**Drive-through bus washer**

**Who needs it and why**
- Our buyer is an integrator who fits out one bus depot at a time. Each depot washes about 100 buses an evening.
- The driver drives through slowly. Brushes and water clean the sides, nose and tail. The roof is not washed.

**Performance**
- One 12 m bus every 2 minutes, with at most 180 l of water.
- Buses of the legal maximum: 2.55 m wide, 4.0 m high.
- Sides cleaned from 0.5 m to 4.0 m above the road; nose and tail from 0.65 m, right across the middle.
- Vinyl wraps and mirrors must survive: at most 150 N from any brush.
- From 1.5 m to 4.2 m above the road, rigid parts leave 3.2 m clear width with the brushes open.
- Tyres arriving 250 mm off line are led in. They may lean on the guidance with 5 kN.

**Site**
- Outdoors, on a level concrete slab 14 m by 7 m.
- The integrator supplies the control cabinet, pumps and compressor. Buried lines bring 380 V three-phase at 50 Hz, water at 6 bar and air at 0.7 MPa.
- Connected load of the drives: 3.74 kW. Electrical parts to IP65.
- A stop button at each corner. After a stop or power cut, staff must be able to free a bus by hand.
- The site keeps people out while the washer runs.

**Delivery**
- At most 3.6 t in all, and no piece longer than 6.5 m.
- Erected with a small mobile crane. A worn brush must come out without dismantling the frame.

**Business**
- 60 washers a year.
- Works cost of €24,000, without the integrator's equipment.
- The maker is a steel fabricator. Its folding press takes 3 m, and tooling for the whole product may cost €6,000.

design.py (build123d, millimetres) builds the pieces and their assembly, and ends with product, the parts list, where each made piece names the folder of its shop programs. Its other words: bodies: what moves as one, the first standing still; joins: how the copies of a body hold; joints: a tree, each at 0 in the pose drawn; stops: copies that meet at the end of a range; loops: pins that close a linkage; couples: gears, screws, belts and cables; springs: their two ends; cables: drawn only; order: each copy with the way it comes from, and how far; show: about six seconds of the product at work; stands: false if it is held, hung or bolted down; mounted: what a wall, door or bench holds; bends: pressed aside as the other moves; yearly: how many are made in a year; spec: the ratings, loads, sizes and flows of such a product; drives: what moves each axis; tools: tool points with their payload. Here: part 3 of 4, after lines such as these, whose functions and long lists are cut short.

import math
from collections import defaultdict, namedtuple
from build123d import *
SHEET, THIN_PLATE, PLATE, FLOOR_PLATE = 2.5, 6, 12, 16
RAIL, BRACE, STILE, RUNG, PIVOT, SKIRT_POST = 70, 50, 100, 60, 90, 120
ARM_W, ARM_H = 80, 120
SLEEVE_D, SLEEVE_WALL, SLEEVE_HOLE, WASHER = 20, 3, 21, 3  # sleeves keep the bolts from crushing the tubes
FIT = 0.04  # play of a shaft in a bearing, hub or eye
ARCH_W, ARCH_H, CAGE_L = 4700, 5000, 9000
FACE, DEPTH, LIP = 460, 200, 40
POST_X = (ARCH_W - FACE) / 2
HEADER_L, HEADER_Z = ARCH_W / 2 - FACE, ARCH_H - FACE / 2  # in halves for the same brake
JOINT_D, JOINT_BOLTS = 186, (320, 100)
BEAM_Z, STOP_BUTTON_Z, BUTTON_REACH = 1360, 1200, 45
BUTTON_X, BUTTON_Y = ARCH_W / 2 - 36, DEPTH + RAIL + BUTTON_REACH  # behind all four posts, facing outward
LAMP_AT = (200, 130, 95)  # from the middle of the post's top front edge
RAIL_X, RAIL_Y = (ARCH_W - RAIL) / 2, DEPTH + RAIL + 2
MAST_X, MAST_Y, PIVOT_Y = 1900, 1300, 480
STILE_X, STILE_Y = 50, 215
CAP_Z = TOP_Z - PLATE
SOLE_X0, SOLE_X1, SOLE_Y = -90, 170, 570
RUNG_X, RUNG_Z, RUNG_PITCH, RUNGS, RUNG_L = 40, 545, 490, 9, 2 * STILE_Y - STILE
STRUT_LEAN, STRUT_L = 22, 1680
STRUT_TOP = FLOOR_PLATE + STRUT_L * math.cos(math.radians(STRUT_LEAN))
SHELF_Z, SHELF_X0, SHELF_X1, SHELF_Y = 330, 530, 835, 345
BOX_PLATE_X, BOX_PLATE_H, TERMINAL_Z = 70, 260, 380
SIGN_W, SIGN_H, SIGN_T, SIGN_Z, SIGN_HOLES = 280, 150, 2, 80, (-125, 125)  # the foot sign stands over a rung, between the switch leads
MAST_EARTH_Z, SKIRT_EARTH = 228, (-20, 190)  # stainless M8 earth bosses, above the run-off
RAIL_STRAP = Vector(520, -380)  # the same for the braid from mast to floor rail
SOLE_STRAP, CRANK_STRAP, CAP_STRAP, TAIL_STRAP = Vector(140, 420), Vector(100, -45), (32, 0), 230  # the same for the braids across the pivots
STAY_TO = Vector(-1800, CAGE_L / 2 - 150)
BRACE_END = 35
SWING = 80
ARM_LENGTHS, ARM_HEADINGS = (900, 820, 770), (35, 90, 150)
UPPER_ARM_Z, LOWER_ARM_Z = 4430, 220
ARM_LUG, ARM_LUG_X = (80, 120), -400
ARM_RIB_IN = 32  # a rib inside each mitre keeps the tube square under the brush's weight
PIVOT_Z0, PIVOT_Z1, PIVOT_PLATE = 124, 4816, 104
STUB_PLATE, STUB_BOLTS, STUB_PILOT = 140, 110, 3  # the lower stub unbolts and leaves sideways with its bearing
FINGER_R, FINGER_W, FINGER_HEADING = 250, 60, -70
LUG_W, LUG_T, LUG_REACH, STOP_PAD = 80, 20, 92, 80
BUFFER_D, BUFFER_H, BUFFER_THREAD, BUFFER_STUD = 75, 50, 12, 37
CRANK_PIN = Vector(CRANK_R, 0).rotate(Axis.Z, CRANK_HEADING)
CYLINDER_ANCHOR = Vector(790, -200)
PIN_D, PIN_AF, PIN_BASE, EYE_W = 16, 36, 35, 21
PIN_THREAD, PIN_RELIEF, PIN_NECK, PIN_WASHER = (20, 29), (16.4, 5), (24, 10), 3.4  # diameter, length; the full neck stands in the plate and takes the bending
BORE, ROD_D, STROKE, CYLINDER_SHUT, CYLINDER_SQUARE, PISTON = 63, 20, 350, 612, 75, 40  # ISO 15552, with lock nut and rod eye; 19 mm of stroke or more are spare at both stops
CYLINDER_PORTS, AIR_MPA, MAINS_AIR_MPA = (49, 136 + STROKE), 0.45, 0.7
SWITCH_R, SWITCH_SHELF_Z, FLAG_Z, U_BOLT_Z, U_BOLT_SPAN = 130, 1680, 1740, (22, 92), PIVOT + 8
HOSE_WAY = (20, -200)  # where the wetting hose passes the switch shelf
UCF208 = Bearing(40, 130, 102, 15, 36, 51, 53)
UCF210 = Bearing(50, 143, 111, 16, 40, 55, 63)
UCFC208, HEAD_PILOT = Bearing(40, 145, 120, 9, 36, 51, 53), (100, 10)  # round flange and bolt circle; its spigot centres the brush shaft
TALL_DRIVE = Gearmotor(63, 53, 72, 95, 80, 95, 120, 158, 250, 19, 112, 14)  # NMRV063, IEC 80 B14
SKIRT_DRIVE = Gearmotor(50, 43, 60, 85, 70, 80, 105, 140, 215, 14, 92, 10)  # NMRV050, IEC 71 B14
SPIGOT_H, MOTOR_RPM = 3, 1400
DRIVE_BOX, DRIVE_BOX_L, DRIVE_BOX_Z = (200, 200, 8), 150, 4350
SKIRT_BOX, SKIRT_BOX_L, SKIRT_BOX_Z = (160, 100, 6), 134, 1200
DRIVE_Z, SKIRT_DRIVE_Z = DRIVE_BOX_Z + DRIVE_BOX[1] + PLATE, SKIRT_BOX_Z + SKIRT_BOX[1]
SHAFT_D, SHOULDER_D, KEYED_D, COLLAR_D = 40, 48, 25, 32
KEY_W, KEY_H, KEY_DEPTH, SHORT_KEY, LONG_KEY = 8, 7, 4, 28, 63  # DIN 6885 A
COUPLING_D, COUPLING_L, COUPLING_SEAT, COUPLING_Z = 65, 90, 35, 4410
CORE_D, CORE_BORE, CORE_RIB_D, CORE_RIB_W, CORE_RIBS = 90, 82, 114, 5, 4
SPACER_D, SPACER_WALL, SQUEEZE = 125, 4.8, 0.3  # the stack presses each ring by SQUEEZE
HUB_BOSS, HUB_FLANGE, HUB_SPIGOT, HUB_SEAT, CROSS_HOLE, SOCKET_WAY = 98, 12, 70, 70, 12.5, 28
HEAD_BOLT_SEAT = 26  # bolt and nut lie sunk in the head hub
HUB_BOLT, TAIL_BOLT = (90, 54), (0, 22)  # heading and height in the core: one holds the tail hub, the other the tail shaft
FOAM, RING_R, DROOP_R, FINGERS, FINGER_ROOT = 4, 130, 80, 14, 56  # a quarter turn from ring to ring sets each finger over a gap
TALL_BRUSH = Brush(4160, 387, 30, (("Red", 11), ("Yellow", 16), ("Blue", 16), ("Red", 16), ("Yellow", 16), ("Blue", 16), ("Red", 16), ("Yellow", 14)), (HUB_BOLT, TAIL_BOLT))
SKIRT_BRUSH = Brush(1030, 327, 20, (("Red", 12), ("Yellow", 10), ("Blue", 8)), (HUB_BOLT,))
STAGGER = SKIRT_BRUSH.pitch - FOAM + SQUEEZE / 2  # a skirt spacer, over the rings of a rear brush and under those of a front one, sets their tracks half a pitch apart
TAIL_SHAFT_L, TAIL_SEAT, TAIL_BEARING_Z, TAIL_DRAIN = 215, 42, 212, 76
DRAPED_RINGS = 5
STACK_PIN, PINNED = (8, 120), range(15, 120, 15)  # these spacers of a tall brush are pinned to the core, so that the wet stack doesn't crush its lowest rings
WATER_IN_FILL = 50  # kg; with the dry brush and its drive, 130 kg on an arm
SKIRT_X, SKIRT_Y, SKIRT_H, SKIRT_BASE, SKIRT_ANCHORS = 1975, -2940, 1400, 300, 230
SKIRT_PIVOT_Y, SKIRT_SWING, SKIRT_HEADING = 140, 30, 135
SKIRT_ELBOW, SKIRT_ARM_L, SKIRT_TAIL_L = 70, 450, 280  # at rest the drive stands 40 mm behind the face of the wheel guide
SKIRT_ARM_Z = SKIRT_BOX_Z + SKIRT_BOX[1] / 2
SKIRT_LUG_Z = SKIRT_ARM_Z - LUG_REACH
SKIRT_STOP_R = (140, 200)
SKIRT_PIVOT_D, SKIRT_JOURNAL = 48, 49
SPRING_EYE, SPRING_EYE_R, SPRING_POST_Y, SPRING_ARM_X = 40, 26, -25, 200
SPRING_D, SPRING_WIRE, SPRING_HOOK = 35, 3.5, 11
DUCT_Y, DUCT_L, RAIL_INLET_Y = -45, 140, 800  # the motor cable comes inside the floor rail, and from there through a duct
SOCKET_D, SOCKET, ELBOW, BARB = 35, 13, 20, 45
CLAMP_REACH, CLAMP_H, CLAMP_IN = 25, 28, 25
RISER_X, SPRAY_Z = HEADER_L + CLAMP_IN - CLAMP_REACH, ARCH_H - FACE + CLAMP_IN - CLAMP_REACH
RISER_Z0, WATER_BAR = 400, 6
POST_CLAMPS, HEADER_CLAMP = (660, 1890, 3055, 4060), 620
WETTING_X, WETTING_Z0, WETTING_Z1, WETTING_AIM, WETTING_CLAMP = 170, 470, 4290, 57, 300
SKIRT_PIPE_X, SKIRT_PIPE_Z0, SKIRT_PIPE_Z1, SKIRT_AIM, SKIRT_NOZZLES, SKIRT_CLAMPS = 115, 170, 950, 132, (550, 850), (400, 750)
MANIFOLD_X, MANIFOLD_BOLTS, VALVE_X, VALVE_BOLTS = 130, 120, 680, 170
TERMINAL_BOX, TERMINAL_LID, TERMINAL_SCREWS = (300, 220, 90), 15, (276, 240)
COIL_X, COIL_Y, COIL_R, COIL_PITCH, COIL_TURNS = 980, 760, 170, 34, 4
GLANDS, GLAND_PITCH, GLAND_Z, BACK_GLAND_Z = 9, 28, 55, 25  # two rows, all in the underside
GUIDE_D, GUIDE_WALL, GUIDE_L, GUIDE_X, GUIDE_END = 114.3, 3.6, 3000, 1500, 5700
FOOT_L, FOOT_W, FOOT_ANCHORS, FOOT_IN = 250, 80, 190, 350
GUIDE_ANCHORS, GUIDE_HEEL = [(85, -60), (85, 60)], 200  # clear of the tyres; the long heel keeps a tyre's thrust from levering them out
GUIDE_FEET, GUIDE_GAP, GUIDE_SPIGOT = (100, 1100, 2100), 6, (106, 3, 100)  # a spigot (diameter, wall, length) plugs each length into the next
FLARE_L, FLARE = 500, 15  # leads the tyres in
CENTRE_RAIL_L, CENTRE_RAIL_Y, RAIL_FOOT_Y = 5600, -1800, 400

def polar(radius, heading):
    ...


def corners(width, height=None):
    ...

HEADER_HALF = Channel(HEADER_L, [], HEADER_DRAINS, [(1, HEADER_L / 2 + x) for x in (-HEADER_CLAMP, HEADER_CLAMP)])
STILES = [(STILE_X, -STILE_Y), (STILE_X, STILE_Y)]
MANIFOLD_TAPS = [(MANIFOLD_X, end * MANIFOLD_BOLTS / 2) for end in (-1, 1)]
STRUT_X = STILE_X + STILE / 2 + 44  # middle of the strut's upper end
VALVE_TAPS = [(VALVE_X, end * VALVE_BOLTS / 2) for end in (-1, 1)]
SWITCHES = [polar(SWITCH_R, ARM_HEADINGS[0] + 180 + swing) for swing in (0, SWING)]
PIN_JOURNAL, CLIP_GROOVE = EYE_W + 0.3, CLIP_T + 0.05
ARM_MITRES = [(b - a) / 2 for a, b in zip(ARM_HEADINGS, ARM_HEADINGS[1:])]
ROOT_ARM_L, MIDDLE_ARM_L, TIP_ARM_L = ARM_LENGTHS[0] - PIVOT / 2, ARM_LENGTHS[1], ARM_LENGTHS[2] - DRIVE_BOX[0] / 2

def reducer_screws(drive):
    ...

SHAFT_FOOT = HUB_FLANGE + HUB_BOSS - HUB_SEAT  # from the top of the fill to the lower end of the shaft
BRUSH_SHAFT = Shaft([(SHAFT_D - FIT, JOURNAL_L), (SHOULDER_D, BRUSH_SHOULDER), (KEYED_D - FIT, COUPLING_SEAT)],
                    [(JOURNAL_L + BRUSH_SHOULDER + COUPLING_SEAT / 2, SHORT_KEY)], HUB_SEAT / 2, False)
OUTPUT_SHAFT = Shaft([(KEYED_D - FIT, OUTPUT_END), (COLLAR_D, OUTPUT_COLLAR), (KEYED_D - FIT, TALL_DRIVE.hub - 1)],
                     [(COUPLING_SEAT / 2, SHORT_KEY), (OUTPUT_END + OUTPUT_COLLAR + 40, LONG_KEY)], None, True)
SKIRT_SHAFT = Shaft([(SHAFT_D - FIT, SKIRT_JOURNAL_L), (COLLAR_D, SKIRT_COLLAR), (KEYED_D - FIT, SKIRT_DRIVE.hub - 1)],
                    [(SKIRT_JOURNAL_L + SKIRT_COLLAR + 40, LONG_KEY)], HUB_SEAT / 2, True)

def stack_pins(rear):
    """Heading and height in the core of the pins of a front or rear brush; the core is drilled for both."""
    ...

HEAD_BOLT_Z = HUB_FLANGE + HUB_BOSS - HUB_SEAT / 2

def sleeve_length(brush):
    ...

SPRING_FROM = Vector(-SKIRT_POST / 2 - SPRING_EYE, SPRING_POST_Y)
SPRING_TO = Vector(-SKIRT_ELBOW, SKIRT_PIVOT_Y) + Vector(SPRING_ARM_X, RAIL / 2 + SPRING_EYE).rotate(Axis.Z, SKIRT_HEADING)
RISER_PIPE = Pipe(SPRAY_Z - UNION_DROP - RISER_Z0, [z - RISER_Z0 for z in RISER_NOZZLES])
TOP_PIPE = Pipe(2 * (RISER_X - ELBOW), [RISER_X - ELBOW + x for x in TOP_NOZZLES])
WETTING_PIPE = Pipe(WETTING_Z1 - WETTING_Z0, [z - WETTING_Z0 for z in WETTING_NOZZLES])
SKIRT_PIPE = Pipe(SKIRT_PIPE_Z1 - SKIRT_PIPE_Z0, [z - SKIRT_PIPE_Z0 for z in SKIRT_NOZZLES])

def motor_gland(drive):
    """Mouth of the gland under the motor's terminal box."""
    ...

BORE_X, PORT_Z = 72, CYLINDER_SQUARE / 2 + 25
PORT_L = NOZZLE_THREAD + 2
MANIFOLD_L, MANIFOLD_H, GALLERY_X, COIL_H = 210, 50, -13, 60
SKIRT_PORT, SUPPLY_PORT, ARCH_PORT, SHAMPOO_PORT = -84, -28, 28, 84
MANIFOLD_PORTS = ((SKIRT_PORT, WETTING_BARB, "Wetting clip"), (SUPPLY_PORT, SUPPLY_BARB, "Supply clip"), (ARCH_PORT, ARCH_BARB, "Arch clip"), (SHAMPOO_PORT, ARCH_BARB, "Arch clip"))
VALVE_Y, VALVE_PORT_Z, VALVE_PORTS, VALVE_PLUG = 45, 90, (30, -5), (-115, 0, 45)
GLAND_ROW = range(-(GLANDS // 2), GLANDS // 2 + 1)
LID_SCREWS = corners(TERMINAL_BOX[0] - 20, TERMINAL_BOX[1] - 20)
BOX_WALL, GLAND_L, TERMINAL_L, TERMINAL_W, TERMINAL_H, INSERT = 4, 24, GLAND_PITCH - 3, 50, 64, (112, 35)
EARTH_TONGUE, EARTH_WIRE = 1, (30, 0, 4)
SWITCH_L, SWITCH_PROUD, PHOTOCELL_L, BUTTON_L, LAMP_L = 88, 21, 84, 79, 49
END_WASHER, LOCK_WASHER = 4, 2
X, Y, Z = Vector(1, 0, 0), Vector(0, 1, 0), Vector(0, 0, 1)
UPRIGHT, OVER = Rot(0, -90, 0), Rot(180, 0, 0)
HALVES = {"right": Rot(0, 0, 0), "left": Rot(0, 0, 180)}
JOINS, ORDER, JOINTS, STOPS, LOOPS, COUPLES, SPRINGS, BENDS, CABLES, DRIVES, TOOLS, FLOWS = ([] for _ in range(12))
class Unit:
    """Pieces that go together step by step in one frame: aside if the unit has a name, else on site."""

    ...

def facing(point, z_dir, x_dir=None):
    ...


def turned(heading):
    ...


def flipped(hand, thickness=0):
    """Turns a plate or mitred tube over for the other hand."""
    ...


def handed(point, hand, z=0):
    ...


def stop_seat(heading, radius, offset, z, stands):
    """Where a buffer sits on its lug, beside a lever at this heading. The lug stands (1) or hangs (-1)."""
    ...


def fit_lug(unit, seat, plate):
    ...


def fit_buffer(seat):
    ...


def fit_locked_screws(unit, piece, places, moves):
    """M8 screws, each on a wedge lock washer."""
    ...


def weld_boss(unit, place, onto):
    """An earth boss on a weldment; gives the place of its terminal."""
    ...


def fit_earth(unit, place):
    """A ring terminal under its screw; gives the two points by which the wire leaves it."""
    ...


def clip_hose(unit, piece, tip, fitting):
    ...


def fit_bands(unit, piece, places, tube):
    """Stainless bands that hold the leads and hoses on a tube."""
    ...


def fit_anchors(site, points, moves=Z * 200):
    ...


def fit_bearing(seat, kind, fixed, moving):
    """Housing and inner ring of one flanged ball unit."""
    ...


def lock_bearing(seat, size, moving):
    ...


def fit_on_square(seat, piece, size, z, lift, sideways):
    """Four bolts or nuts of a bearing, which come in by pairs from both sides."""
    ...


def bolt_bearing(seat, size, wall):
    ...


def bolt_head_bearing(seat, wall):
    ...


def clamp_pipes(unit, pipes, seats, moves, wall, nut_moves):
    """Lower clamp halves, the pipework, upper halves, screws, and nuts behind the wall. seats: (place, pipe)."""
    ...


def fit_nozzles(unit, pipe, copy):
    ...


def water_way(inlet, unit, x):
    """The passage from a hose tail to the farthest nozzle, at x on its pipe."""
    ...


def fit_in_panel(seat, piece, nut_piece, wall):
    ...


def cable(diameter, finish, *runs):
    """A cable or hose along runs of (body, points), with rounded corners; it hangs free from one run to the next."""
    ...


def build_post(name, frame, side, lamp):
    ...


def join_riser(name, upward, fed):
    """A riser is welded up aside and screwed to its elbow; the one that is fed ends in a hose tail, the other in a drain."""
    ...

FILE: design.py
def build_arch(name, frame):
    """Two posts, the header between them, the spray pipes on their back, and what senses and signals."""
    arch, header, pipes = Unit(name, frame), Unit(f"{name} header", frame), Unit(f"{name} pipes", frame)
    entry = name == "entry arch"
    along = header.at(facing((0, 0, HEADER_Z), Y, X))
    rib = lambda x: facing((x + SHEET / 2, 0, SHEET), -X, -Y)
    first = along.put("Header half", Pos(-HEADER_L, 0))
    backing = along.put_all("Arch rib", [rib(-HEADER_L / 2), rib(0)], X * HEADER_L, [first])[-1]
    second = along.put("Header half", Pos(), X * 200, [first, backing])
    along.put("Arch rib", rib(HEADER_L / 2), X * HEADER_L, [second])
    for side, half in ((-1, first), (1, second)):
        along.put("Joint plate", facing((side * HEADER_L, 0, DEPTH / 2), X * -side, Y), X * side * 100, [half])
    if not entry:
        header.put("Stay pad", frame.inverse() * Pos(STAY_TO.X, STAY_TO.Y, ARCH_H), weld=[second])
    arch.take(header, Z * 200)
    for side in (-1, 1):
        arch.take(build_post(f"{name} post {'AB'[side > 0]}", frame, side, entry and side > 0), X * side * 400)
        joint = arch.at(facing((side * HEADER_L, DEPTH / 2, HEADER_Z), X * -side, Z))
        joint.put_all("Header bolt", [Pos(x, y, THIN_PLATE) for x, y in corners(*JOINT_BOLTS)], Z * 60)
        joint.put_all("Lock nut", [Pos(x, y, -SHEET - THIN_PLATE) * OVER for x, y in corners(*JOINT_BOLTS)], Z * -50)
        fit_in_panel(arch.at(facing((side * HEADER_L, DEPTH / 2, BEAM_Z), X * -side)), "Photocell", "Photocell nut", SHEET)
    if entry:
        fit_in_panel(arch.at(facing(Vector(POST_X, -THIN_PLATE, ARCH_H) + LAMP_AT, -Y)), "Signal lamp", "Lamp nut", THIN_PLATE)

    y = DEPTH + CLAMP_H
    overhead = pipes.at(facing((ELBOW - RISER_X, y, SPRAY_Z), -Z, X))
    top = overhead.put("Top pipe", Pos())
    seats = [(facing((side * x, y, SPRAY_Z), Y, Z), top) for side in (-1, 1) for _, x in HEADER_HALF.lip_holes]
    risers = [pipes.at(facing((side * RISER_X, y, RISER_Z0), X * -side, Z)) for side in (-1, 1)]
    for side in (-1, 1):
        pipes.put("Pipe elbow", facing((side * RISER_X, y, SPRAY_Z), Z, X * -side), X * side * 60, [top])
    fit_nozzles(overhead, TOP_PIPE, top)
    for side, upward in zip((-1, 1), risers):
        riser = join_riser(f"{name} riser {'AB'[side > 0]}", upward, side < 0)
        seats += [(facing((side * RISER_X, y, z), Y, X * side), riser) for z in POST_CLAMPS]
    water_way(risers[0].point(3 - BARB, 0, 0), risers[1], RISER_PIPE.nozzles[0])
    clamp_pipes(arch, pipes, seats, Y * 300, SHEET, [Z * -30, X * 80, Z * 400])
    return arch


def arm_stop_seats(hand):
    heading, offset = ARM_HEADINGS[0] + FINGER_HEADING, FINGER_W / 2 + THIN_PLATE + BUFFER_H
    return [Pos(0, hand * PIVOT_Y) * stop_seat(hand * (heading + swing), FINGER_R, hand * side * offset, CAP_Z - LUG_REACH, -1) for swing, side in ((0, -1), (SWING, 1))]


BOX_SEAT = facing((BOX_PLATE_X + THIN_PLATE, 0, TERMINAL_Z), X, Y)
BEAM_TAB = facing((RUNG_X, 0, RUNG_Z + 2 * RUNG_PITCH - RUNG / 2), -X, Y)
BEAM_SEAT = BEAM_TAB * Pos(0, 38, THIN_PLATE)
SIGN_SEAT = facing((RUNG_X, 0, RUNG_Z + 2 * RUNG_PITCH + RUNG / 2), -X, -Y)
MAST_BOSS = facing((STILE_X + STILE / 2, STILE_Y, MAST_EARTH_Z), X, -Y)
OUTRIGGER_BOSS = Pos(RAIL_STRAP.X, -STILE_Y, FLOOR_PLATE) * turned(-90)
ON_BOSS = Z * FLOOR_PLATE + EARTH_WIRE


def build_mast(name, frame, spare_gland):
    """The ladder mast with its struts, and the buffers, switches, valves and terminal box that it carries."""
    mast, lean = Unit(name, frame), math.radians(STRUT_LEAN)
    sole = mast.put("Sole plate", Pos())
    stiles = {-1: mast.put("Stile", Pos(*STILES[0], FLOOR_PLATE) * UPRIGHT, weld=[sole])}
    rungs = mast.put_all("Rung", [Pos(RUNG_X, -RUNG_L / 2, RUNG_Z + k * RUNG_PITCH) * turned(90) for k in range(RUNGS)], X * -300, [stiles[-1]])
    plate = mast.put("Box plate", BOX_SEAT * Pos(0, 0, -THIN_PLATE), X * 300, [stiles[-1]])
    stiles[1] = mast.put("Stile", Pos(*STILES[1], FLOOR_PLATE) * UPRIGHT, Y * 500, [sole, plate, *rungs])
    cap = mast.put("Cap plate", Pos(0, 0, CAP_Z), weld=stiles.values())
    struts, outriggers = [], []
    for hand, stile in stiles.items():
        outriggers.append(mast.put("Outrigger", Pos(SOLE_X1, hand * STILE_Y), X * 200, [sole]))
        struts.append(mast.put("Strut", facing((STRUT_X, hand * STILE_Y, STRUT_TOP), -Y, (math.sin(lean), 0, -math.cos(lean))), X * 300, [outriggers[-1]]))
        mast.put("Strut cap", Pos(STILE_X + STILE / 2, hand * STILE_Y, STRUT_TOP), X * 200, [stile, struts[-1]])
        mast.put("Switch shelf", Pos(0, hand * PIVOT_Y, SWITCH_SHELF_Z) * flipped(hand, THIN_PLATE), Y * hand * 300, [stile])
        for seat in arm_stop_seats(hand):
            fit_lug(mast, seat, cap)
    mast.put("Cylinder shelf", Pos(0, 0, SHELF_Z), X * 400, struts)
    mast.put("Photocell tab", BEAM_TAB, X * -200, [rungs[2]])
    mast.put_all("Sign tab", [SIGN_SEAT * Pos(x, 0) for x in SIGN_HOLES], X * -200, [rungs[2]])
    bosses = [weld_boss(mast, Pos(handed(SOLE_STRAP, hand, FLOOR_PLATE)), sole) for hand in stiles]
    bosses += [weld_boss(mast, MAST_BOSS, stiles[1]), weld_boss(mast, OUTRIGGER_BOSS, outriggers[0])]

    buffers = {}
    for hand in stiles:
        pivot = mast.at(Pos(0, hand * PIVOT_Y))
        buffers[hand] = [fit_buffer(mast.at(seat)) for seat in arm_stop_seats(hand)]
        fit_pin(pivot.at(Pos(handed(CYLINDER_ANCHOR, hand, SHELF_Z))))
        pivot.put_all("Arm switch", [Pos(handed(at, hand, SWITCH_SHELF_Z + THIN_PLATE)) for at in SWITCHES], Z * 80)
    fit_in_panel(mast.at(BEAM_SEAT), "Mast sensor", "Photocell nut", THIN_PLATE)
    sign = mast.at(SIGN_SEAT * Pos(0, SIGN_Z, THIN_PLATE))
    sign.put("Foot sign", Pos(), Z * 100)
    sign.put_all("Box screw", [Pos(x, 0, SIGN_T) for x in SIGN_HOLES], Z * 100)
    manifold, ports = mast.put("Water manifold", Pos(MANIFOLD_X, 0, FLOOR_PLATE), X * -400), mast.at(Pos(MANIFOLD_X, 0, FLOOR_PLATE + MANIFOLD_H / 2))
    for y, _, piece in MANIFOLD_PORTS:
        clip_hose(ports, piece, facing((MANIFOLD_H / 2 + BARB, y, 0), X, Z), manifold)
    for hand in stiles:
        clip_hose(ports, "Wetting clip", facing((GALLERY_X, hand * (MANIFOLD_L / 2 + 30), 0), Y * hand, Z), manifold)
    for boss in bosses:
        fit_earth(mast, boss)
    mast.put_all("Manifold screw", [Pos(x, y, FLOOR_PLATE + MANIFOLD_H) for x, y in MANIFOLD_TAPS], Z * 80)
    mast.put("Valve island", Pos(VALVE_X, 0, SHELF_Z + PLATE))
    fit_locked_screws(mast, "Valve screw", [Pos(x, y, SHELF_Z + PLATE + 22) for x, y in VALVE_TAPS], Z * 120)
    box = mast.at(BOX_SEAT)
    case = box.copy("Terminal box", Pos())
    sockets = [box.copy(piece, facing((side * TERMINAL_BOX[0] / 2, 0, GLAND_Z), X * side, Y)) for side, piece in ((-1, "Mains inlet"), (1, "Control socket"))]
    box.step([case, box.copy("Terminal rail", Pos()), *sockets], Z * 200)
    if spare_gland:  # the gland's seal grips the plug
        JOINS.append([box.put("Gland plug", facing((0, BOX_WALL - TERMINAL_BOX[1] / 2 - GLAND_L, GLAND_Z), -Y), Y * -30), case, "press"])
    box.put_all("Box screw", [Pos(x, y, BOX_WALL) for x, y in corners(*TERMINAL_SCREWS)], Z * 150)
    box.put("Terminal lid", Pos(0, 0, TERMINAL_BOX[2]), Z * 100)
    box.put_all("Lid screw", [Pos(x, y, TERMINAL_BOX[2] + TERMINAL_LID) for x, y in LID_SCREWS], Z * 60)
    return mast, buffers, stiles


def fit_pin(plate):
    plate.put("Cylinder pin", Pos(0, 0, PLATE), Z * 60)
    plate.put("Pin washer", OVER, Z * -34)
    plate.put("Pin nut", Pos(0, 0, -PIN_WASHER) * OVER, Z * -30)


def cross_bolt(unit, brush, bolt):
    heading, z = bolt
    across = unit.at(Pos(0, 0, brush.bottom + z) * turned(heading))
    across.put("Rail washer", facing(X * CORE_D / 2, X), X * 40)
    across.put("Cross bolt", facing(X * (CORE_D / 2 + WASHER), X), X * (SPACER_D + 10))
    across.put("Lock nut", facing(X * -CORE_D / 2, -X), X * -40)


def build_brush(name, frame, brush, kind):
    """Rings and spacers go onto the core from its tail, and the tail hub shuts them in."""
    unit = Unit(name, frame, name)
    core = unit.put(f"{kind} core", Pos(0, 0, brush.bottom))
    unit.put("Head hub", Pos(0, 0, brush.top), weld=[core])
    colours = [colour for colour, count in brush.bands for _ in range(count)]
    rings, lowered = [], "rear" in name
    if lowered:
        unit.put("Skirt spacer", Pos(0, 0, brush.top) * OVER, Z * (brush.bottom - brush.top - brush.pitch))
    for k, colour in enumerate(colours):
        z = brush.top - STAGGER * lowered - k * brush.pitch
        onto = Z * (brush.bottom - z - brush.pitch)
        if kind == "Tall" and k in PINNED:
            heading, height = stack_pins(lowered)[PINNED.index(k)]
            across = unit.at(turned(heading))
            across.put("Pinned spacer", Pos(0, 0, z - SQUEEZE / 2), onto)
            JOINS.append([across.put("Stack pin", facing((-STACK_PIN[1] / 2, 0, brush.bottom + height), X), X * SPACER_D), core, "press"])
        elif k:
            unit.put(f"{kind} spacer", Pos(0, 0, z - SQUEEZE / 2), onto)
        rings.append(unit.put(f"{colour} {kind.lower()} ring", Pos(0, 0, z - FOAM) * turned(360 / CORE_RIBS * k), onto))
    if "front" in name:
        unit.put("Skirt spacer", Pos(0, 0, brush.bottom + sleeve_length(brush)), onto)
    unit.put(f"{kind} sleeve", Pos(0, 0, brush.bottom), onto)
    unit.put("Tail hub", Pos(0, 0, brush.bottom), Z * -120)
    cross_bolt(unit, brush, HUB_BOLT)
    return unit, core, rings


def keyed_shaft(name, head, piece, shaft, z):
    unit = Unit(name, head.frame * Pos(0, 0, z), head.body)
    unit.put(piece, Pos())
    for at, length in shaft.keyways:
        unit.put("Long key" if length == LONG_KEY else "Short key", Pos(0, 0, at), X * 30)
    return unit


def fit_drive(name, tip, kind, sense):
    """Gearmotor, shafts, head bearing and brush at an arm's tip; the shafts enter the box from below."""
    tall = kind == "Tall"
    drive, brush, box, box_z, drive_z = (TALL_DRIVE, TALL_BRUSH, DRIVE_BOX, DRIVE_BOX_Z, DRIVE_Z) if tall else (SKIRT_DRIVE, SKIRT_BRUSH, SKIRT_BOX, SKIRT_BOX_Z, SKIRT_DRIVE_Z)
    watts, ratio, efficiency = (750, 15, 0.81) if tall else (370, 10, 0.84)
    spinning, rotor = f"{name} brush", f"{name} rotor"
    head = tip.at(turned(180 if tall else -90 * sense), spinning)
    seat = head.at(Pos(0, 0, drive_z), tip.body)
    parts = {part: seat.copy(f"{kind} {part}", Pos(), body) for part, body in (("reducer", tip.body), ("motor", tip.body), ("worm wheel", spinning), ("worm", rotor), ("rotor", rotor))}
    seat.step(list(parts.values()), Z * 200)
    screws = [Pos(at.X, at.Y, box_z + box[1] - box[2] - drive_z) * OVER for at in reducer_screws(drive)]
    fit_locked_screws(seat, "Reducer screw" if tall else "Skirt reducer screw", screws, Z * -300)
    if tall:
        head.take(keyed_shaft(f"{name} output shaft", head, "Output shaft", OUTPUT_SHAFT, COUPLING_Z + COUPLING_L - COUPLING_SEAT), Z * -400)
    else:
        head.take(keyed_shaft(f"{name} shaft", head, "Skirt shaft", SKIRT_SHAFT, brush.top + SHAFT_FOOT), Z * -300)
    for piece, z in (("End washer", 0), ("Lock washer", END_WASHER), ("Shaft screw", END_WASHER + LOCK_WASHER)):
        head.put(piece, Pos(0, 0, drive_z - SPIGOT_H + drive.hub + z), Z * 60)
    if tall:
        head.put("Jaw coupling", Pos(0, 0, COUPLING_Z), Z * -250)
        head.take(keyed_shaft(f"{name} shaft", head, "Brush shaft", BRUSH_SHAFT, brush.top + SHAFT_FOOT), Z * -200)
        head.put("Set screw", facing((0, (KEYED_D - FIT) / 2 + 8, COUPLING_Z + COUPLING_SEAT / 2), Y), Y * 120)
    under = tip.at(Pos(0, 0, box_z) * OVER)
    journal = under.at(Pos(0, 0, -HEAD_PILOT[1] if tall else 0))
    journal.step(fit_bearing(journal, "Head" if tall else "Shaft", tip.body, spinning), Z * 200)
    if tall:
        bolt_head_bearing(under, box[2])
    else:
        bolt_bearing(under, UCF208, box[2])
    lock_bearing(journal, UCFC208 if tall else UCF208, spinning)
    fill, core, rings = build_brush(spinning, head.frame, brush, kind)
    tip.take(fill, [Z * -(HUB_SEAT + 2), X * 800])
    head.put("Hub bolt", facing((HEAD_BOLT_SEAT, 0, brush.top + HEAD_BOLT_Z), X), X * 100)
    head.put("Lock nut", facing((-HEAD_BOLT_SEAT, 0, brush.top + HEAD_BOLT_Z), -X), X * -40)
    if tall:  # up through the tail bearing
        head.put("Tail shaft", Pos(0, 0, brush.bottom + TAIL_SEAT - TAIL_SHAFT_L), Z * -250)
        cross_bolt(head, brush, TAIL_BOLT)

    torque = watts / (MOTOR_RPM * math.pi / 30) * ratio * efficiency
    JOINTS.append({"name": spinning, "type": "hinge", "on": tip.body, "moves": spinning, "at": tip.point(0, 0, box_z), "axis": Z * sense})
    JOINTS.append({"name": rotor, "type": "hinge", "on": tip.body, "moves": rotor, "at": seat.point(drive.neck, drive.centres, drive.half), "axis": seat.way(X * sense)})
    COUPLES.append({"follows": rotor, "drive": spinning, "ratio": ratio, "between": [parts["worm"], parts["worm wheel"]], "unit": True})
    DRIVES.append({"joint": spinning, "by": [parts["motor"], parts["rotor"]], "rated": int(torque), "peak": int(2.2 * torque), "speed": 6 * MOTOR_RPM / ratio})
    return core, rings


EYE_Z = SHELF_Z + PLATE + PIN_BASE + PIN_JOURNAL / 2
WETTING_ELBOW_HEADING, SKIRT_ELBOW_HEADING = 150, 60


def hang_swing_frame(name, mast, hand, buffers):
    """One C-frame with its brush, hung between the mast's sole and cap and pinned to its cylinder."""
    arm = f"{name} arm"
    pivot = mast.at(Pos(0, hand * PIVOT_Y))
    unit = Unit(arm, pivot.frame * turned(hand * ARM_HEADINGS[0]), arm)
    elbow = unit.at(Pos(ARM_LENGTHS[0], 0) * turned(hand * 2 * ARM_MITRES[0]))
    wrist = elbow.at(Pos(ARM_LENGTHS[1], 0) * turned(hand * 2 * ARM_MITRES[1]))
    tip = wrist.at(Pos(ARM_LENGTHS[2], 0))

    post = unit.put("Pivot post", Pos(0, 0, PIVOT_Z0) * UPRIGHT)
    unit.put("Pivot foot", Pos(0, 0, PIVOT_Z0 - PLATE), Z * -100, [post])
    finger = unit.put("Stop finger", Pos(0, 0, PIVOT_Z1) * turned(hand * FINGER_HEADING), weld=[post])
    lever = unit.at(turned(hand * FINGER_HEADING))
    pads = [lever.put("Stop pad", facing((FINGER_R, side * FINGER_W / 2, CAP_Z - LUG_REACH), Y * side, X), Y * side * 100, [finger]) for side in (-hand, hand)]
    unit.put("Pivot stub", Pos(0, 0, PIVOT_Z1), weld=[finger])
    ends, gussets = [], []
    for z, inward in ((LOWER_ARM_Z, 1), (UPPER_ARM_Z, -1)):
        level = Pos(0, 0, z) * flipped(hand)
        root = unit.put("Root arm", Pos(PIVOT / 2, 0) * level, X * 200, [post])
        gussets.append(unit.put("Arm gusset", facing((PIVOT / 2, inward * THIN_PLATE / 2, z + inward * ARM_H / 2), Y * -inward, X), Y * 200, [post, root]))
        unit.put("Arm rib", facing((ARM_LENGTHS[0] - ARM_RIB_IN, 0, z), X, Y), X * 100, [root])
        middle = elbow.put("Middle arm", level, X * 200, [root])
        elbow.put("Arm rib", facing((MIDDLE_ARM_L - ARM_RIB_IN, 0, z), X, Y), X * 100, [middle])
        ends.append(wrist.put("Tip arm", level, X * 200, [middle]))
    crank = unit.put("Crank", Pos(0, 0, SHELF_Z) * flipped(hand, PLATE), Y * -hand * 200, [post, gussets[0]])
    wrist.put("Arm cap", facing((TIP_ARM_L, 0, LOWER_ARM_Z), X, Y), X * 100, [ends[0]])
    tip.put("Tip plate", Pos(0, 0, TAIL_BEARING_Z - FLOOR_PLATE), X * 200, [ends[0]])
    tip.put("Arm lug", facing((ARM_LUG_X, PLATE / 2, LOWER_ARM_Z + ARM_H / 2), -Y, X), weld=[ends[0]])
    tip.put("Drive box", Pos(0, 0, DRIVE_BOX_Z), X * 200, [ends[1]])
    boss = weld_boss(unit, Pos(handed(CRANK_STRAP, hand, SHELF_Z + PLATE)) * turned(-90 * hand), crank)

    stub = Unit(f"{name} stub", unit.frame * Pos(0, 0, PIVOT_Z0 - PLATE) * OVER, arm)
    stub.put("Pivot stub", Pos(), Z * 100, [stub.put("Stub plate", Pos())])
    unit.take(stub, Z * -100)
    for piece, z in (("Lock washer", 0), ("Shaft screw", LOCK_WASHER)):
        for side in (-1, 1):
            unit.put_all(piece, [Pos(x, y, PIVOT_Z0 + z) for x, y in corners(STUB_BOLTS) if side * y > 0], [Z * 26, Y * side * 300])

    fit_pin(unit.at(Pos(handed(CRANK_PIN, hand, SHELF_Z))))
    on_crank = fit_earth(unit, boss)
    lug = handed(SOLE_STRAP, hand, FLOOR_PLATE) + ON_BOSS
    cable(*BRAID, ("frame", mast.points(lug, lug + X * 45, lug + (45, hand * 125, 0), lug + (45, hand * 125, 30))), (arm, [*unit.points((60, -hand * 120, 140), (60, -hand * 120, 200)), *on_crank[::-1]]))
    flag = unit.at(Pos(0, 0, FLAG_Z) * turned(180))
    flag.put_all("U-bolt", [Pos(0, 0, z) for z in U_BOLT_Z], X * -150)
    flag.put("Switch flag", Pos(PIVOT / 2, 0), X * 100)
    flag.put_all("Flag nut", [facing((PIVOT / 2 + SHEET, side * U_BOLT_SPAN / 2, z), X) for z in U_BOLT_Z for side in (-1, 1)], X * 60)
    flag.put("Switch magnet", Pos(SWITCH_R, 0), Z * -30)
    flag.put("Clamp nut", Pos(SWITCH_R, 0, SHEET), Z * 30)

    pipes, y = Unit(f"{name} wetting pipe", unit.frame, arm), hand * (THIN_PLATE / 2 + CLAMP_H)
    upward = pipes.at(facing((WETTING_X, y, WETTING_Z0), polar(1, hand * WETTING_AIM), Z))
    pipe = upward.put("Wetting pipe", Pos())
    pipes.put("Pipe cap", Pos(WETTING_X, y, WETTING_Z0), Z * -60, [pipe])
    inlet = pipes.at(Pos(WETTING_X, y, WETTING_Z1 + ELBOW) * turned(hand * WETTING_ELBOW_HEADING))
    barb = inlet.put("Hose elbow", Pos(), Z * 60, [pipe])
    fit_nozzles(upward, WETTING_PIPE, pipe)
    clip_hose(inlet, "Wetting clip", facing(X * BARB, X, Z), barb)
    pipes.put("Drain plug", Pos(WETTING_X, y, WETTING_Z0 - PORT_L) * OVER, Z * -40)
    water_way(inlet.point(BARB - 3, 0, 0), upward, WETTING_PIPE.nozzles[0])
    reach = ARM_H / 2 + WETTING_CLAMP
    clamp_pipes(unit, pipes, [(facing((WETTING_X, y, z), Y * hand, -X), pipe) for z in (LOWER_ARM_Z + reach, UPPER_ARM_Z - reach)], Y * hand * 200, THIN_PLATE, Z * -200)

    tail = tip.at(Pos(0, 0, TAIL_BEARING_Z))
    tail.step(fit_bearing(tail, "Shaft", arm, f"{name} brush"), Z * 150)
    tail.put_all("Bearing screw", [Pos(x, y, UCF208.flange) for x, y in corners(UCF208.bolts)])
    tip.put("Reducer seat", Pos(0, 0, DRIVE_Z - PLATE))
    core, rings = fit_drive(name, tip, "Tall", -hand)  # against the closing swing, so that its drag on nose or tail opens the arm
    BENDS.extend([ring, ends[0]] for ring in rings[-DRAPED_RINGS:])
    lock_bearing(tail, UCF208, f"{name} brush")

    seats = (Pos(0, 0, FLOOR_PLATE) * turned(180), Pos(0, 0, CAP_Z) * turned(180) * OVER)
    for seat in seats:
        journal = unit.at(turned(-hand * ARM_HEADINGS[0]) * seat)
        journal.step(fit_bearing(journal, "Pivot", "frame", arm), Z * -100)
        lock_bearing(journal, UCF210, arm)
    pivot.take(unit, [polar(-500, hand * (ARM_HEADINGS[0] + FINGER_HEADING)), Z * (ARCH_H + 200)])
    fit_on_square(pivot.at(seats[0]), "Bearing screw", UCF210, UCF210.flange, 56, X)  # with thread locker, as are all set screws
    fit_on_square(pivot.at(seats[1]), "Pivot bolt", UCF210, -PLATE, -150, X)
    fit_on_square(pivot.at(seats[1]), "Bearing nut", UCF210, UCF210.flange, 26, X)

    anchor, pin = pivot.point(handed(CYLINDER_ANCHOR, hand, EYE_Z)), unit.point(handed(CRANK_PIN, hand, EYE_Z))
    along = (pin - anchor).normalized()
    barrel, piston = Unit(None, facing(anchor, Z, along), f"{name} barrel"), Unit(None, facing(pin, Z, along), f"{name} piston")
    cylinder = [barrel.copy("Cylinder barrel", Pos()), piston.copy("Cylinder rod", Pos())]
    barrel.step(cylinder, Z * 80)
    for eye, body in ((barrel, "frame"), (piston, arm)):
        eye.at(turned(hand * 90), body).put("Pin clip", Pos(0, 0, PIN_JOURNAL / 2 + 0.02), X * -25)

    JOINTS.insert(0, {"name": arm, "type": "hinge", "on": "frame", "moves": arm, "at": pivot.point(0, 0, PIVOT_Z0), "axis": Z * hand, "range": [0, SWING]})
    JOINTS.append({"name": barrel.body, "type": "hinge", "on": "frame", "moves": barrel.body, "at": anchor, "axis": Z * hand})
    JOINTS.append({"name": piston.body, "type": "slide", "on": barrel.body, "moves": piston.body, "at": pin, "axis": along})
    LOOPS.append({"between": [piston.body, arm], "at": pin, "axis": Z})
    STOPS.extend({"joint": arm, "at": at, "between": [pad, buffer]} for at, pad, buffer in zip((0, SWING), pads, buffers))
    weakest = math.pi / 4 * (BORE ** 2 - ROD_D ** 2) * (pin - pivot.point(0, 0, EYE_Z)).cross(along).length / 1000  # N m per MPa: rod side, shortest lever
    DRIVES.append({"joint": arm, "by": cylinder, "rated": int(AIR_MPA * weakest), "peak": int(MAINS_AIR_MPA * weakest), "speed": 20})
    TOOLS.append({"on": core, "at": tip.point(0, 0, (TALL_BRUSH.top + TALL_BRUSH.bottom) / 2), "payload_kg": WATER_IN_FILL})
    connect_arm(mast, unit, (elbow, wrist, tip), inlet, barrel, hand)
    for length, tube, stations in ((unit, root, [680]), (elbow, middle, [200, 620]), (wrist, ends[1], [130])):
        fit_bands(length, "Arm band", [facing((x, 0, UPPER_ARM_Z), X, Y) for x in stations], tube)


def fit_skirt_pipe(name, post, hand):
    """The wetting pipe behind a skirt post, fed from below; gives the last two points of its hose."""
    pipes, y = Unit(f"{name} pipe", post.frame), hand * (THIN_PLATE / 2 + CLAMP_H)
    upward = pipes.at(facing((SKIRT_PIPE_X, y, SKIRT_PIPE_Z0), polar(1, hand * SKIRT_AIM), Z))
    pipe = upward.put("Skirt pipe", Pos())
    pipes.put("Pipe cap", Pos(SKIRT_PIPE_X, y, SKIRT_PIPE_Z1) * OVER, Z * 60, [pipe])
    inlet = pipes.at(Pos(SKIRT_PIPE_X, y, SKIRT_PIPE_Z0 - ELBOW) * turned(SKIRT_ELBOW_HEADING) * OVER)
    barb = inlet.put("Hose elbow", Pos(), Z * 60, [pipe])
    fit_nozzles(upward, SKIRT_PIPE, pipe)
    clip_hose(inlet, "Wetting clip", facing(X * BARB, X, -Z), barb)
    pipes.put("Drain plug", Pos(SKIRT_PIPE_X, y, SKIRT_PIPE_Z1 + PORT_L), Z * 40)
    water_way(inlet.point(BARB - 3, 0, 0), upward, SKIRT_PIPE.nozzles[-1])
    clamp_pipes(post, pipes, [(facing((SKIRT_PIPE_X, y, z), Y * hand, -X), pipe) for z in SKIRT_CLAMPS], Y * hand * 200, THIN_PLATE, Z * -200)
    return inlet.points(X * 280, X * BARB)

def stand_skirt_unit(name, site, hand):
    """A post with a trailing, sprung arm and its short brush; gives the ends of its motor cable, earth wire and hose."""
    arm = f"{name} arm"
    post = Unit(f"{name} post", site.frame)
    base = post.put("Skirt base", Pos())
    tube = post.put("Skirt post", Pos(0, 0, FLOOR_PLATE) * turned(90) * UPRIGHT, weld=[base])
    for heading in range(0, 360, 90):
        post.at(turned(heading)).put("Foot gusset", facing((SKIRT_POST / 2, THIN_PLATE / 2, FLOOR_PLATE), -Y, X), X * 150, [base, tube])
    lug = post.put("Skirt lug", Pos(0, 0, SKIRT_LUG_Z - PLATE) * flipped(hand, PLATE), Y * hand * 200, [tube])
    axis = Pos(0, hand * SKIRT_PIVOT_Y)
    stops = [axis * stop_seat(-hand * swing, radius, hand * side * (RAIL / 2 + BUFFER_H), SKIRT_ARM_Z, 1) for swing, radius, side in zip((0, SKIRT_SWING), SKIRT_STOP_R, (1, -1))]
    for seat in stops:
        fit_lug(post, seat, lug)
    cap = post.put("Skirt cap", Pos(0, 0, SKIRT_H - PLATE) * flipped(hand, PLATE), weld=[tube])
    post.put("Spring eye", Pos(-SKIRT_POST / 2, hand * SPRING_POST_Y, SKIRT_ARM_Z - THIN_PLATE / 2) * turned(180), X * -100, [tube])
    post.put("Cable duct", Pos(SKIRT_BASE / 2, DUCT_Y, RAIL / 2), X * 100, [base])
    post.put_all("Pipe tab", [facing((SKIRT_POST / 2, THIN_PLATE / 2, z), -Y, X) for z in SKIRT_CLAMPS], X * 100, [tube])
    post_boss, cap_boss = weld_boss(post, facing((SKIRT_POST / 2, *SKIRT_EARTH), X, -Z), tube), weld_boss(post, Pos(*CAP_STRAP, SKIRT_H), cap)
    on_post = fit_earth(post, post_boss)
    barb = fit_skirt_pipe(name, post, hand)
    buffers = [fit_buffer(post.at(seat)) for seat in stops]

    unit = Unit(arm, site.frame * axis, arm)
    elbow = unit.at(Pos(-SKIRT_ELBOW, 0) * turned(hand * SKIRT_HEADING))
    tip = elbow.at(Pos(SKIRT_ARM_L, 0))
    tail = unit.put("Skirt tail", Pos(-SKIRT_ELBOW, 0, SKIRT_ARM_Z) * flipped(hand))
    unit.put("Skirt pivot", Pos(0, 0, SKIRT_LUG_Z + UCF208.height - SKIRT_JOURNAL), weld=[tail])
    reach = elbow.put("Skirt arm", Pos(0, 0, SKIRT_ARM_Z) * flipped(hand), X * 100, [tail])
    tip.put("Skirt box", Pos(0, 0, SKIRT_BOX_Z), X * 100, [reach])
    elbow.put("Spring eye", Pos(SPRING_ARM_X, hand * RAIL / 2, SKIRT_ARM_Z - THIN_PLATE / 2) * turned(hand * 90), Y * hand * 100, [reach])
    on_tail = fit_earth(unit, weld_boss(unit, Pos(TAIL_STRAP, 0, SKIRT_ARM_Z + RAIL / 2) * turned(180), tail))
    fit_drive(name, tip, "Skirt", hand)
    seats = (Pos(0, 0, SKIRT_LUG_Z), Pos(0, 0, SKIRT_H - PLATE) * OVER)
    for seat in seats:
        journal = unit.at(seat)
        journal.step(fit_bearing(journal, "Shaft", "frame", arm), Z * -80)
        lock_bearing(journal, UCF208, arm)
    post.take(unit, X * -500)
    for seat in seats:
        outside = post.at(axis * seat)
        fit_on_square(outside, "Pivot bolt", UCF208, -PLATE, -60, X)
        outside.put_all("Bearing nut", [Pos(x, y, UCF208.flange) for x, y in corners(UCF208.bolts)], Z * 24)
    start, end = handed(SPRING_FROM, hand, SKIRT_ARM_Z), handed(SPRING_TO, hand, SKIRT_ARM_Z)
    spring = post.put("Skirt spring", facing(start, end - start) * Pos(0, 0, SPRING_HOOK), Z * 300)
    from_cap = fit_earth(post, cap_boss)[:1] + post.points((150, 0, SKIRT_H + ON_BOSS.Z), (150, hand * 45, SKIRT_H + ON_BOSS.Z))
    cable(*BRAID, ("frame", from_cap), (arm, [on_tail[1] + Z * 40, *on_tail[::-1]]))
    site.take(post, Z * 300)
    fit_anchors(site, corners(SKIRT_ANCHORS))
    fit_bands(site, "Post band", [Pos(0, 0, z) for z in (300, 950)], tube)

    JOINTS.insert(0, {"name": arm, "type": "hinge", "on": "frame", "moves": arm, "at": unit.point(0, 0, SKIRT_ARM_Z), "axis": Z * -hand, "range": [0, SKIRT_SWING]})
    STOPS.extend({"joint": arm, "at": at, "between": [tail, buffer]} for at, buffer in zip((0, SKIRT_SWING), buffers))
    SPRINGS.append({"copy": spring, "from": ["frame", site.point(start)], "to": [arm, site.point(end)]})
    gland = tip.at(Pos(0, 0, SKIRT_DRIVE_Z) * turned(-90 * hand)).point(motor_gland(SKIRT_DRIVE))
    return (arm, [gland + site.way(X * 110) - Z * 110, gland - Z * 110, gland + Z * 38]), on_post[0], barb


POWER, SIGNAL, AIR, WETTING_HOSE, ARCH_HOSE, SUPPLY_HOSE = (10, "#8d908e plastic"), (5, "#8d908e plastic"), (8, "black plastic"), (20, "#c9cac0 plastic"), (25, "#9fa39d plastic"), (32, "#c4202c plastic")
EARTH, BRAID = (5, "#7fa832 plastic"), (4, "steel")


def from_terminal(gland, z, row=GLAND_Z):
    """The first points of a lead: its terminal, and straight down through its gland to this height."""
    return [(BOX_PLATE_X + THIN_PLATE + row, GLAND_PITCH * gland, height) for height in (TERMINAL_Z - TERMINAL_W / 2, z)]


def drip_loop(gland, z, x, y):
    """A lead that climbs the mast hangs down from the back row first, and turns up between box and stile."""
    return [*from_terminal(gland, z, BACK_GLAND_Z), (x, y, z)]


def connect_arm(mast, unit, lengths, inlet, barrel, hand):
    """Motor cable, switch leads, wetting hose and air hoses of one swing frame."""
    on = lambda frame, *points: frame.points(*[(x, hand * y, z) for x, y, z in points])
    elbow, wrist, tip = lengths
    face, top = RUNG_L / 2, UPPER_ARM_Z + ARM_H / 2 + 6
    gland = tip.at(Pos(0, 0, DRIVE_Z) * turned(180)).point(motor_gland(TALL_DRIVE))
    cable(*POWER,
          ("frame", on(mast, *drip_loop(3, 195, 93, face - 6), (93, face - 6, 4150), (125, face - 6, 4330), (125, face + 100, 4330), (125, face + 100, 4100))),
          (unit.body, [*on(unit, (-20, -150, 3900), (25, -85, 3900), (25, -60, top), (200, 0, top)), elbow.point(0, 0, top), wrist.point(0, 0, top), wrist.point(250, 0, top), Vector(gland.X, gland.Y, top), gland + Z * 38]))
    for k, at in enumerate(SWITCHES):
        x, z = 79 + 6 * k, 1575 + 14 * k
        cable(*SIGNAL, ("frame", on(mast, *drip_loop(2 - k, 168 - 12 * k, x, face - 3), (x, face - 3, z), (-20, face - 3, z), (-20, 310, z),
                                   (at.X, PIVOT_Y + at.Y, z), (at.X, PIVOT_Y + at.Y, SWITCH_SHELF_Z + THIN_PLATE + SWITCH_PROUD - SWITCH_L))))
    x, y, z = HOSE_WAY[0], PIVOT_Y + HOSE_WAY[1], FLOOR_PLATE + MANIFOLD_H / 2
    cable(*WETTING_HOSE,
          ("frame", on(mast, (MANIFOLD_X + GALLERY_X, MANIFOLD_L / 2 + 30, z), (MANIFOLD_X + GALLERY_X, y, z), (MANIFOLD_X + GALLERY_X, y, 220), (x, y, 480), (x, y, 3900), (-60, y + 20, 4100))),
          (unit.body, [*on(unit, (-50, 75, WETTING_Z1 + ELBOW)), inlet.point(110, 0, 0), inlet.point(BARB, 0, 0)]))
    z = SHELF_Z + PLATE + VALVE_PORT_Z
    rear, front = (VALVE_X + x for x in VALVE_PORTS)
    cable(*AIR, ("frame", on(mast, (rear, VALVE_Y, z), (rear, VALVE_Y, z + 120), (rear, 160, z + 120))),
          (barrel.body, barrel.points((CYLINDER_PORTS[0], 0, PORT_Z + 20), (CYLINDER_PORTS[0], 0, PORT_Z))))
    cable(*AIR, ("frame", on(mast, (front, VALVE_Y, z), (front, VALVE_Y, z + 150), (front, 200, z + 150))),
          (barrel.body, barrel.points((220, 0, PORT_Z + 60), (CYLINDER_PORTS[1], 0, PORT_Z + 60), (CYLINDER_PORTS[1], 0, PORT_Z))))


def connect_mast(mast):
    """Looms from both connectors to the terminals, the earth wire, and leads of the sensor, the air valves and the water valve."""
    beam, stile = mast.at(BEAM_SEAT), (STILE + 5, RUNG_L / 2 - 8)
    up_stile = mast.points(*drip_loop(0, 144, *stile), (*stile, BEAM_SEAT.position.Z))
    cable(*SIGNAL, ("frame", up_stile + beam.points(Z * -(PHOTOCELL_L + 55), Z * -PHOTOCELL_L)))
    plug = Vector(VALVE_X, 0, SHELF_Z + PLATE) + VALVE_PLUG
    cable(*SIGNAL, ("frame", mast.points(*from_terminal(2, 205), (plug.X - 80, 0, 205), plug - X * 80, plug)))
    cable(*SIGNAL, ("frame", mast.points(*from_terminal(1, FLOOR_PLATE + MANIFOLD_H + COIL_H))))
    cable(*EARTH, ("frame", mast.points(*from_terminal(4, MAST_EARTH_Z, BACK_GLAND_Z)) + mast.at(MAST_BOSS).points(ON_BOSS + X * 35, ON_BOSS)))
    for end in (-1, 1):
        loom = [(end * x, 0, GLAND_Z) for x in (TERMINAL_BOX[0] / 2 - BOX_WALL, GLAND_PITCH * GLAND_ROW[-1] + TERMINAL_L / 2)]
        cable(*POWER, ("frame", mast.at(BOX_SEAT).points(*loom)))


def connect_side(side, mast, skirt, skirt_hand, skirt_run, skirt_lug, skirt_barb):
    """What runs from one mast along its floor rails: to the skirt unit, to both arch posts and to a spray arch."""
    far, near = (Unit(None, HALVES[side] * turned(heading) * Pos(0, -CAGE_L / 2)) for heading in (0, 180))
    beside = RAIL_X - RAIL / 2 - 7

    def to_rail(gland, z):
        way = 1 if gland > 0 else -1
        return mast.points(*from_terminal(gland, 180), (beside - MAST_X - 30, GLAND_PITCH * gland, 150), (beside - MAST_X, way * 400, z))

    def into_post(arch, post, offset, z, height):
        x = post * POST_X + offset
        return arch.points((post * beside, 620, z), (x, 360, z), (x, DEPTH / 2, z), (x, DEPTH / 2, height))

    def through_rail(gland, x, y, z):
        inlet, inside = RAIL_INLET_Y - MAST_Y + y, RAIL_X + x
        lead = mast.points(*from_terminal(gland, 200), (240, GLAND_PITCH * gland - 60, 130), (240, inlet, z), (inside - MAST_X, inlet, z))
        return lead + [skirt.point(inside - SKIRT_X, DUCT_Y + y, z)]

    x = SKIRT_POST / 2 + 6
    cable(*POWER, ("frame", through_rail(-3, 18, 0, 48) + skirt.points((x, DUCT_Y, 48), (x, DUCT_Y, 1090), (x + 20, skirt_hand * 150, 1090))), skirt_run)
    cable(*EARTH, ("frame", [*through_rail(-4, 0, 10, 60), skirt.point(SKIRT_POST / 2 + ON_BOSS.Z, SKIRT_EARTH[0], 60), skirt_lug]))
    tail, up = BUTTON_X - BUTTON_L, DEPTH + RAIL / 2
    to_button = [(beside, up, 34), (beside, up, STOP_BUTTON_Z - 200), *[(tail - 50, BUTTON_Y, STOP_BUTTON_Z - drop) for drop in (80, 0)], (tail, BUTTON_Y, STOP_BUTTON_Z)]
    for arch, post, beam, button in ((far, 1, -1, -2), (near, -1, 3, 4)):
        cable(*SIGNAL, ("frame", [*to_rail(beam, 28), *into_post(arch, post, -post * 12, 28, BEAM_Z), arch.point(post * (HEADER_L + PHOTOCELL_L), DEPTH / 2, BEAM_Z)]))
        cable(*SIGNAL, ("frame", to_rail(button, 34) + arch.points(*[(post * at[0], *at[1:]) for at in to_button])))
    x, z, hose = MANIFOLD_X + MANIFOLD_H / 2 + BARB, FLOOR_PLATE + MANIFOLD_H / 2, beside - 20
    to_skirt = mast.points((x, SKIRT_PORT, z), (hose - MAST_X, SKIRT_PORT, z), (hose - MAST_X, -350, 27))
    cable(*WETTING_HOSE, ("frame", [*to_skirt, skirt.point(hose - SKIRT_X, 600, 27), *skirt_barb]))
    riser = (-RISER_X, DEPTH + CLAMP_H)
    cable(*ARCH_HOSE, ("frame", mast.points((x, ARCH_PORT, z), (hose - MAST_X, ARCH_PORT, z)) + near.points((-hose, 900, z), (riser[0], 520, 60), (*riser, 60), (*riser, RISER_Z0 - BARB))))
    if side == "right":
        lamp = Vector(POST_X, LAMP_L - THIN_PLATE, ARCH_H) + LAMP_AT
        cable(*SIGNAL, ("frame", to_rail(0, 22) + into_post(far, 1, 0, 22, ARCH_H + 50) + far.points(lamp + (-70, 60, -20), lamp + (0, 60, 0), lamp)))
    else:
        # the supply hose, with its spare length coiled beside the mast
        lead = mast.points(*[(x, SUPPLY_PORT, z) for x, z in ((x, z), (x + 70, z), (380, 125), (520, 125), (750, 17), (COIL_X, 17))], (COIL_X, COIL_Y - 200, 17))
        cable(*SUPPLY_HOSE, ("frame", lead))
        for quarter in range(4 * COIL_TURNS + 1):
            turn = Rot(90 * quarter, 0, 0)
            at = mast.at(Pos(COIL_X + COIL_PITCH * quarter / 4, COIL_Y, COIL_R + 17) * turn)
            CABLES[-1]["through"].append(["frame", at.point(0, 0, -COIL_R), at.way(Y)])
        end = Vector(COIL_X + COIL_PITCH * COIL_TURNS, COIL_Y + 250, 30)
        CABLES[-1]["through"].append(["frame", mast.point(end), mast.way(Y)])
        mast.put("Hose coupling", facing(end, Y))


def lay_guide(name, frame, side, at_exit, at_entry):
    """A length of wheel guide on its feet, slid in from the lane, plugged into the length beyond it and anchored."""
    unit, site, z = Unit(name, frame), Unit(None, frame), FLOOR_PLATE + GUIDE_D / 2
    feet = [Pos(0, y) for y in GUIDE_FEET]
    pipe = unit.put("Wheel guide", Pos(0, 0, z) * turned(90))
    if at_exit:
        feet.append(Pos(0, GUIDE_L - GUIDE_FEET[0]))
        unit.put("Guide cap", facing((0, GUIDE_L, z), Y), Y * 100, [pipe])
    else:
        unit.put("Guide spigot", Pos(0, GUIDE_L - GUIDE_SPIGOT[2] / 2, FLOOR_PLATE + GUIDE_WALL + GUIDE_SPIGOT[0] / 2) * turned(90), Y * 100, [pipe])
    outward = turned(90 - 90 * side)
    unit.put_all("Guide foot", [foot * outward for foot in feet], Z * -100, [pipe])
    if at_entry:
        mouth = unit.at(Pos(0, 0, z) * turned(side * FLARE - 90))
        flare = mouth.put("Guide flare", flipped(side), X * 100, [pipe])
        mouth.put("Guide cap", facing(X * FLARE_L, X), X * 100, [flare])
        feet.append(turned(side * FLARE) * Pos(0, GUIDE_FEET[0] - FLARE_L))
        unit.put("Guide foot", feet[-1] * outward, Z * -100, [flare])
    site.take(unit, [Y * -GUIDE_SPIGOT[2], X * -side * 700, Z * 1000])
    fit_anchors(site, [tuple((foot * outward * Pos(at)).position)[:2] for foot in feet for at in GUIDE_ANCHORS])


def lay_centre_rail(frame):
    unit, site = Unit("centre rail", frame), Unit(None, frame)
    stations = (FOOT_IN, CENTRE_RAIL_L / 2, CENTRE_RAIL_L - FOOT_IN)
    rail = unit.put("Centre rail", Pos(0, 0, FLOOR_PLATE + RAIL / 2) * turned(90))
    unit.put_all("Floor foot", [Pos(0, y) for y in stations], Z * -100, [rail])
    site.take(unit, Z * 1000)
    fit_anchors(site, [(side * FOOT_ANCHORS / 2, y) for y in stations for side in (-1, 1)])


def bolt_tubes(site, kind, tops, moves=Z * 120):
    """Sleeve, washer and bolt at each of these places on top of a rail or brace."""
    for piece, place in ((f"{kind} sleeve", OVER), ("Rail washer", Pos()), (f"{kind} bolt", Pos(0, 0, WASHER))):
        site.put_all(piece, [top * place for top in tops], moves)


def fit_brace(site, piece, start, end, z):
    site.put(piece, facing(start + Z * (z + BRACE / 2), Z, end - start) * Pos(-BRACE_END, 0))
    bolt_tubes(site, "Brace", [Pos(at + Z * (z + BRACE)) for at in (start, end)])
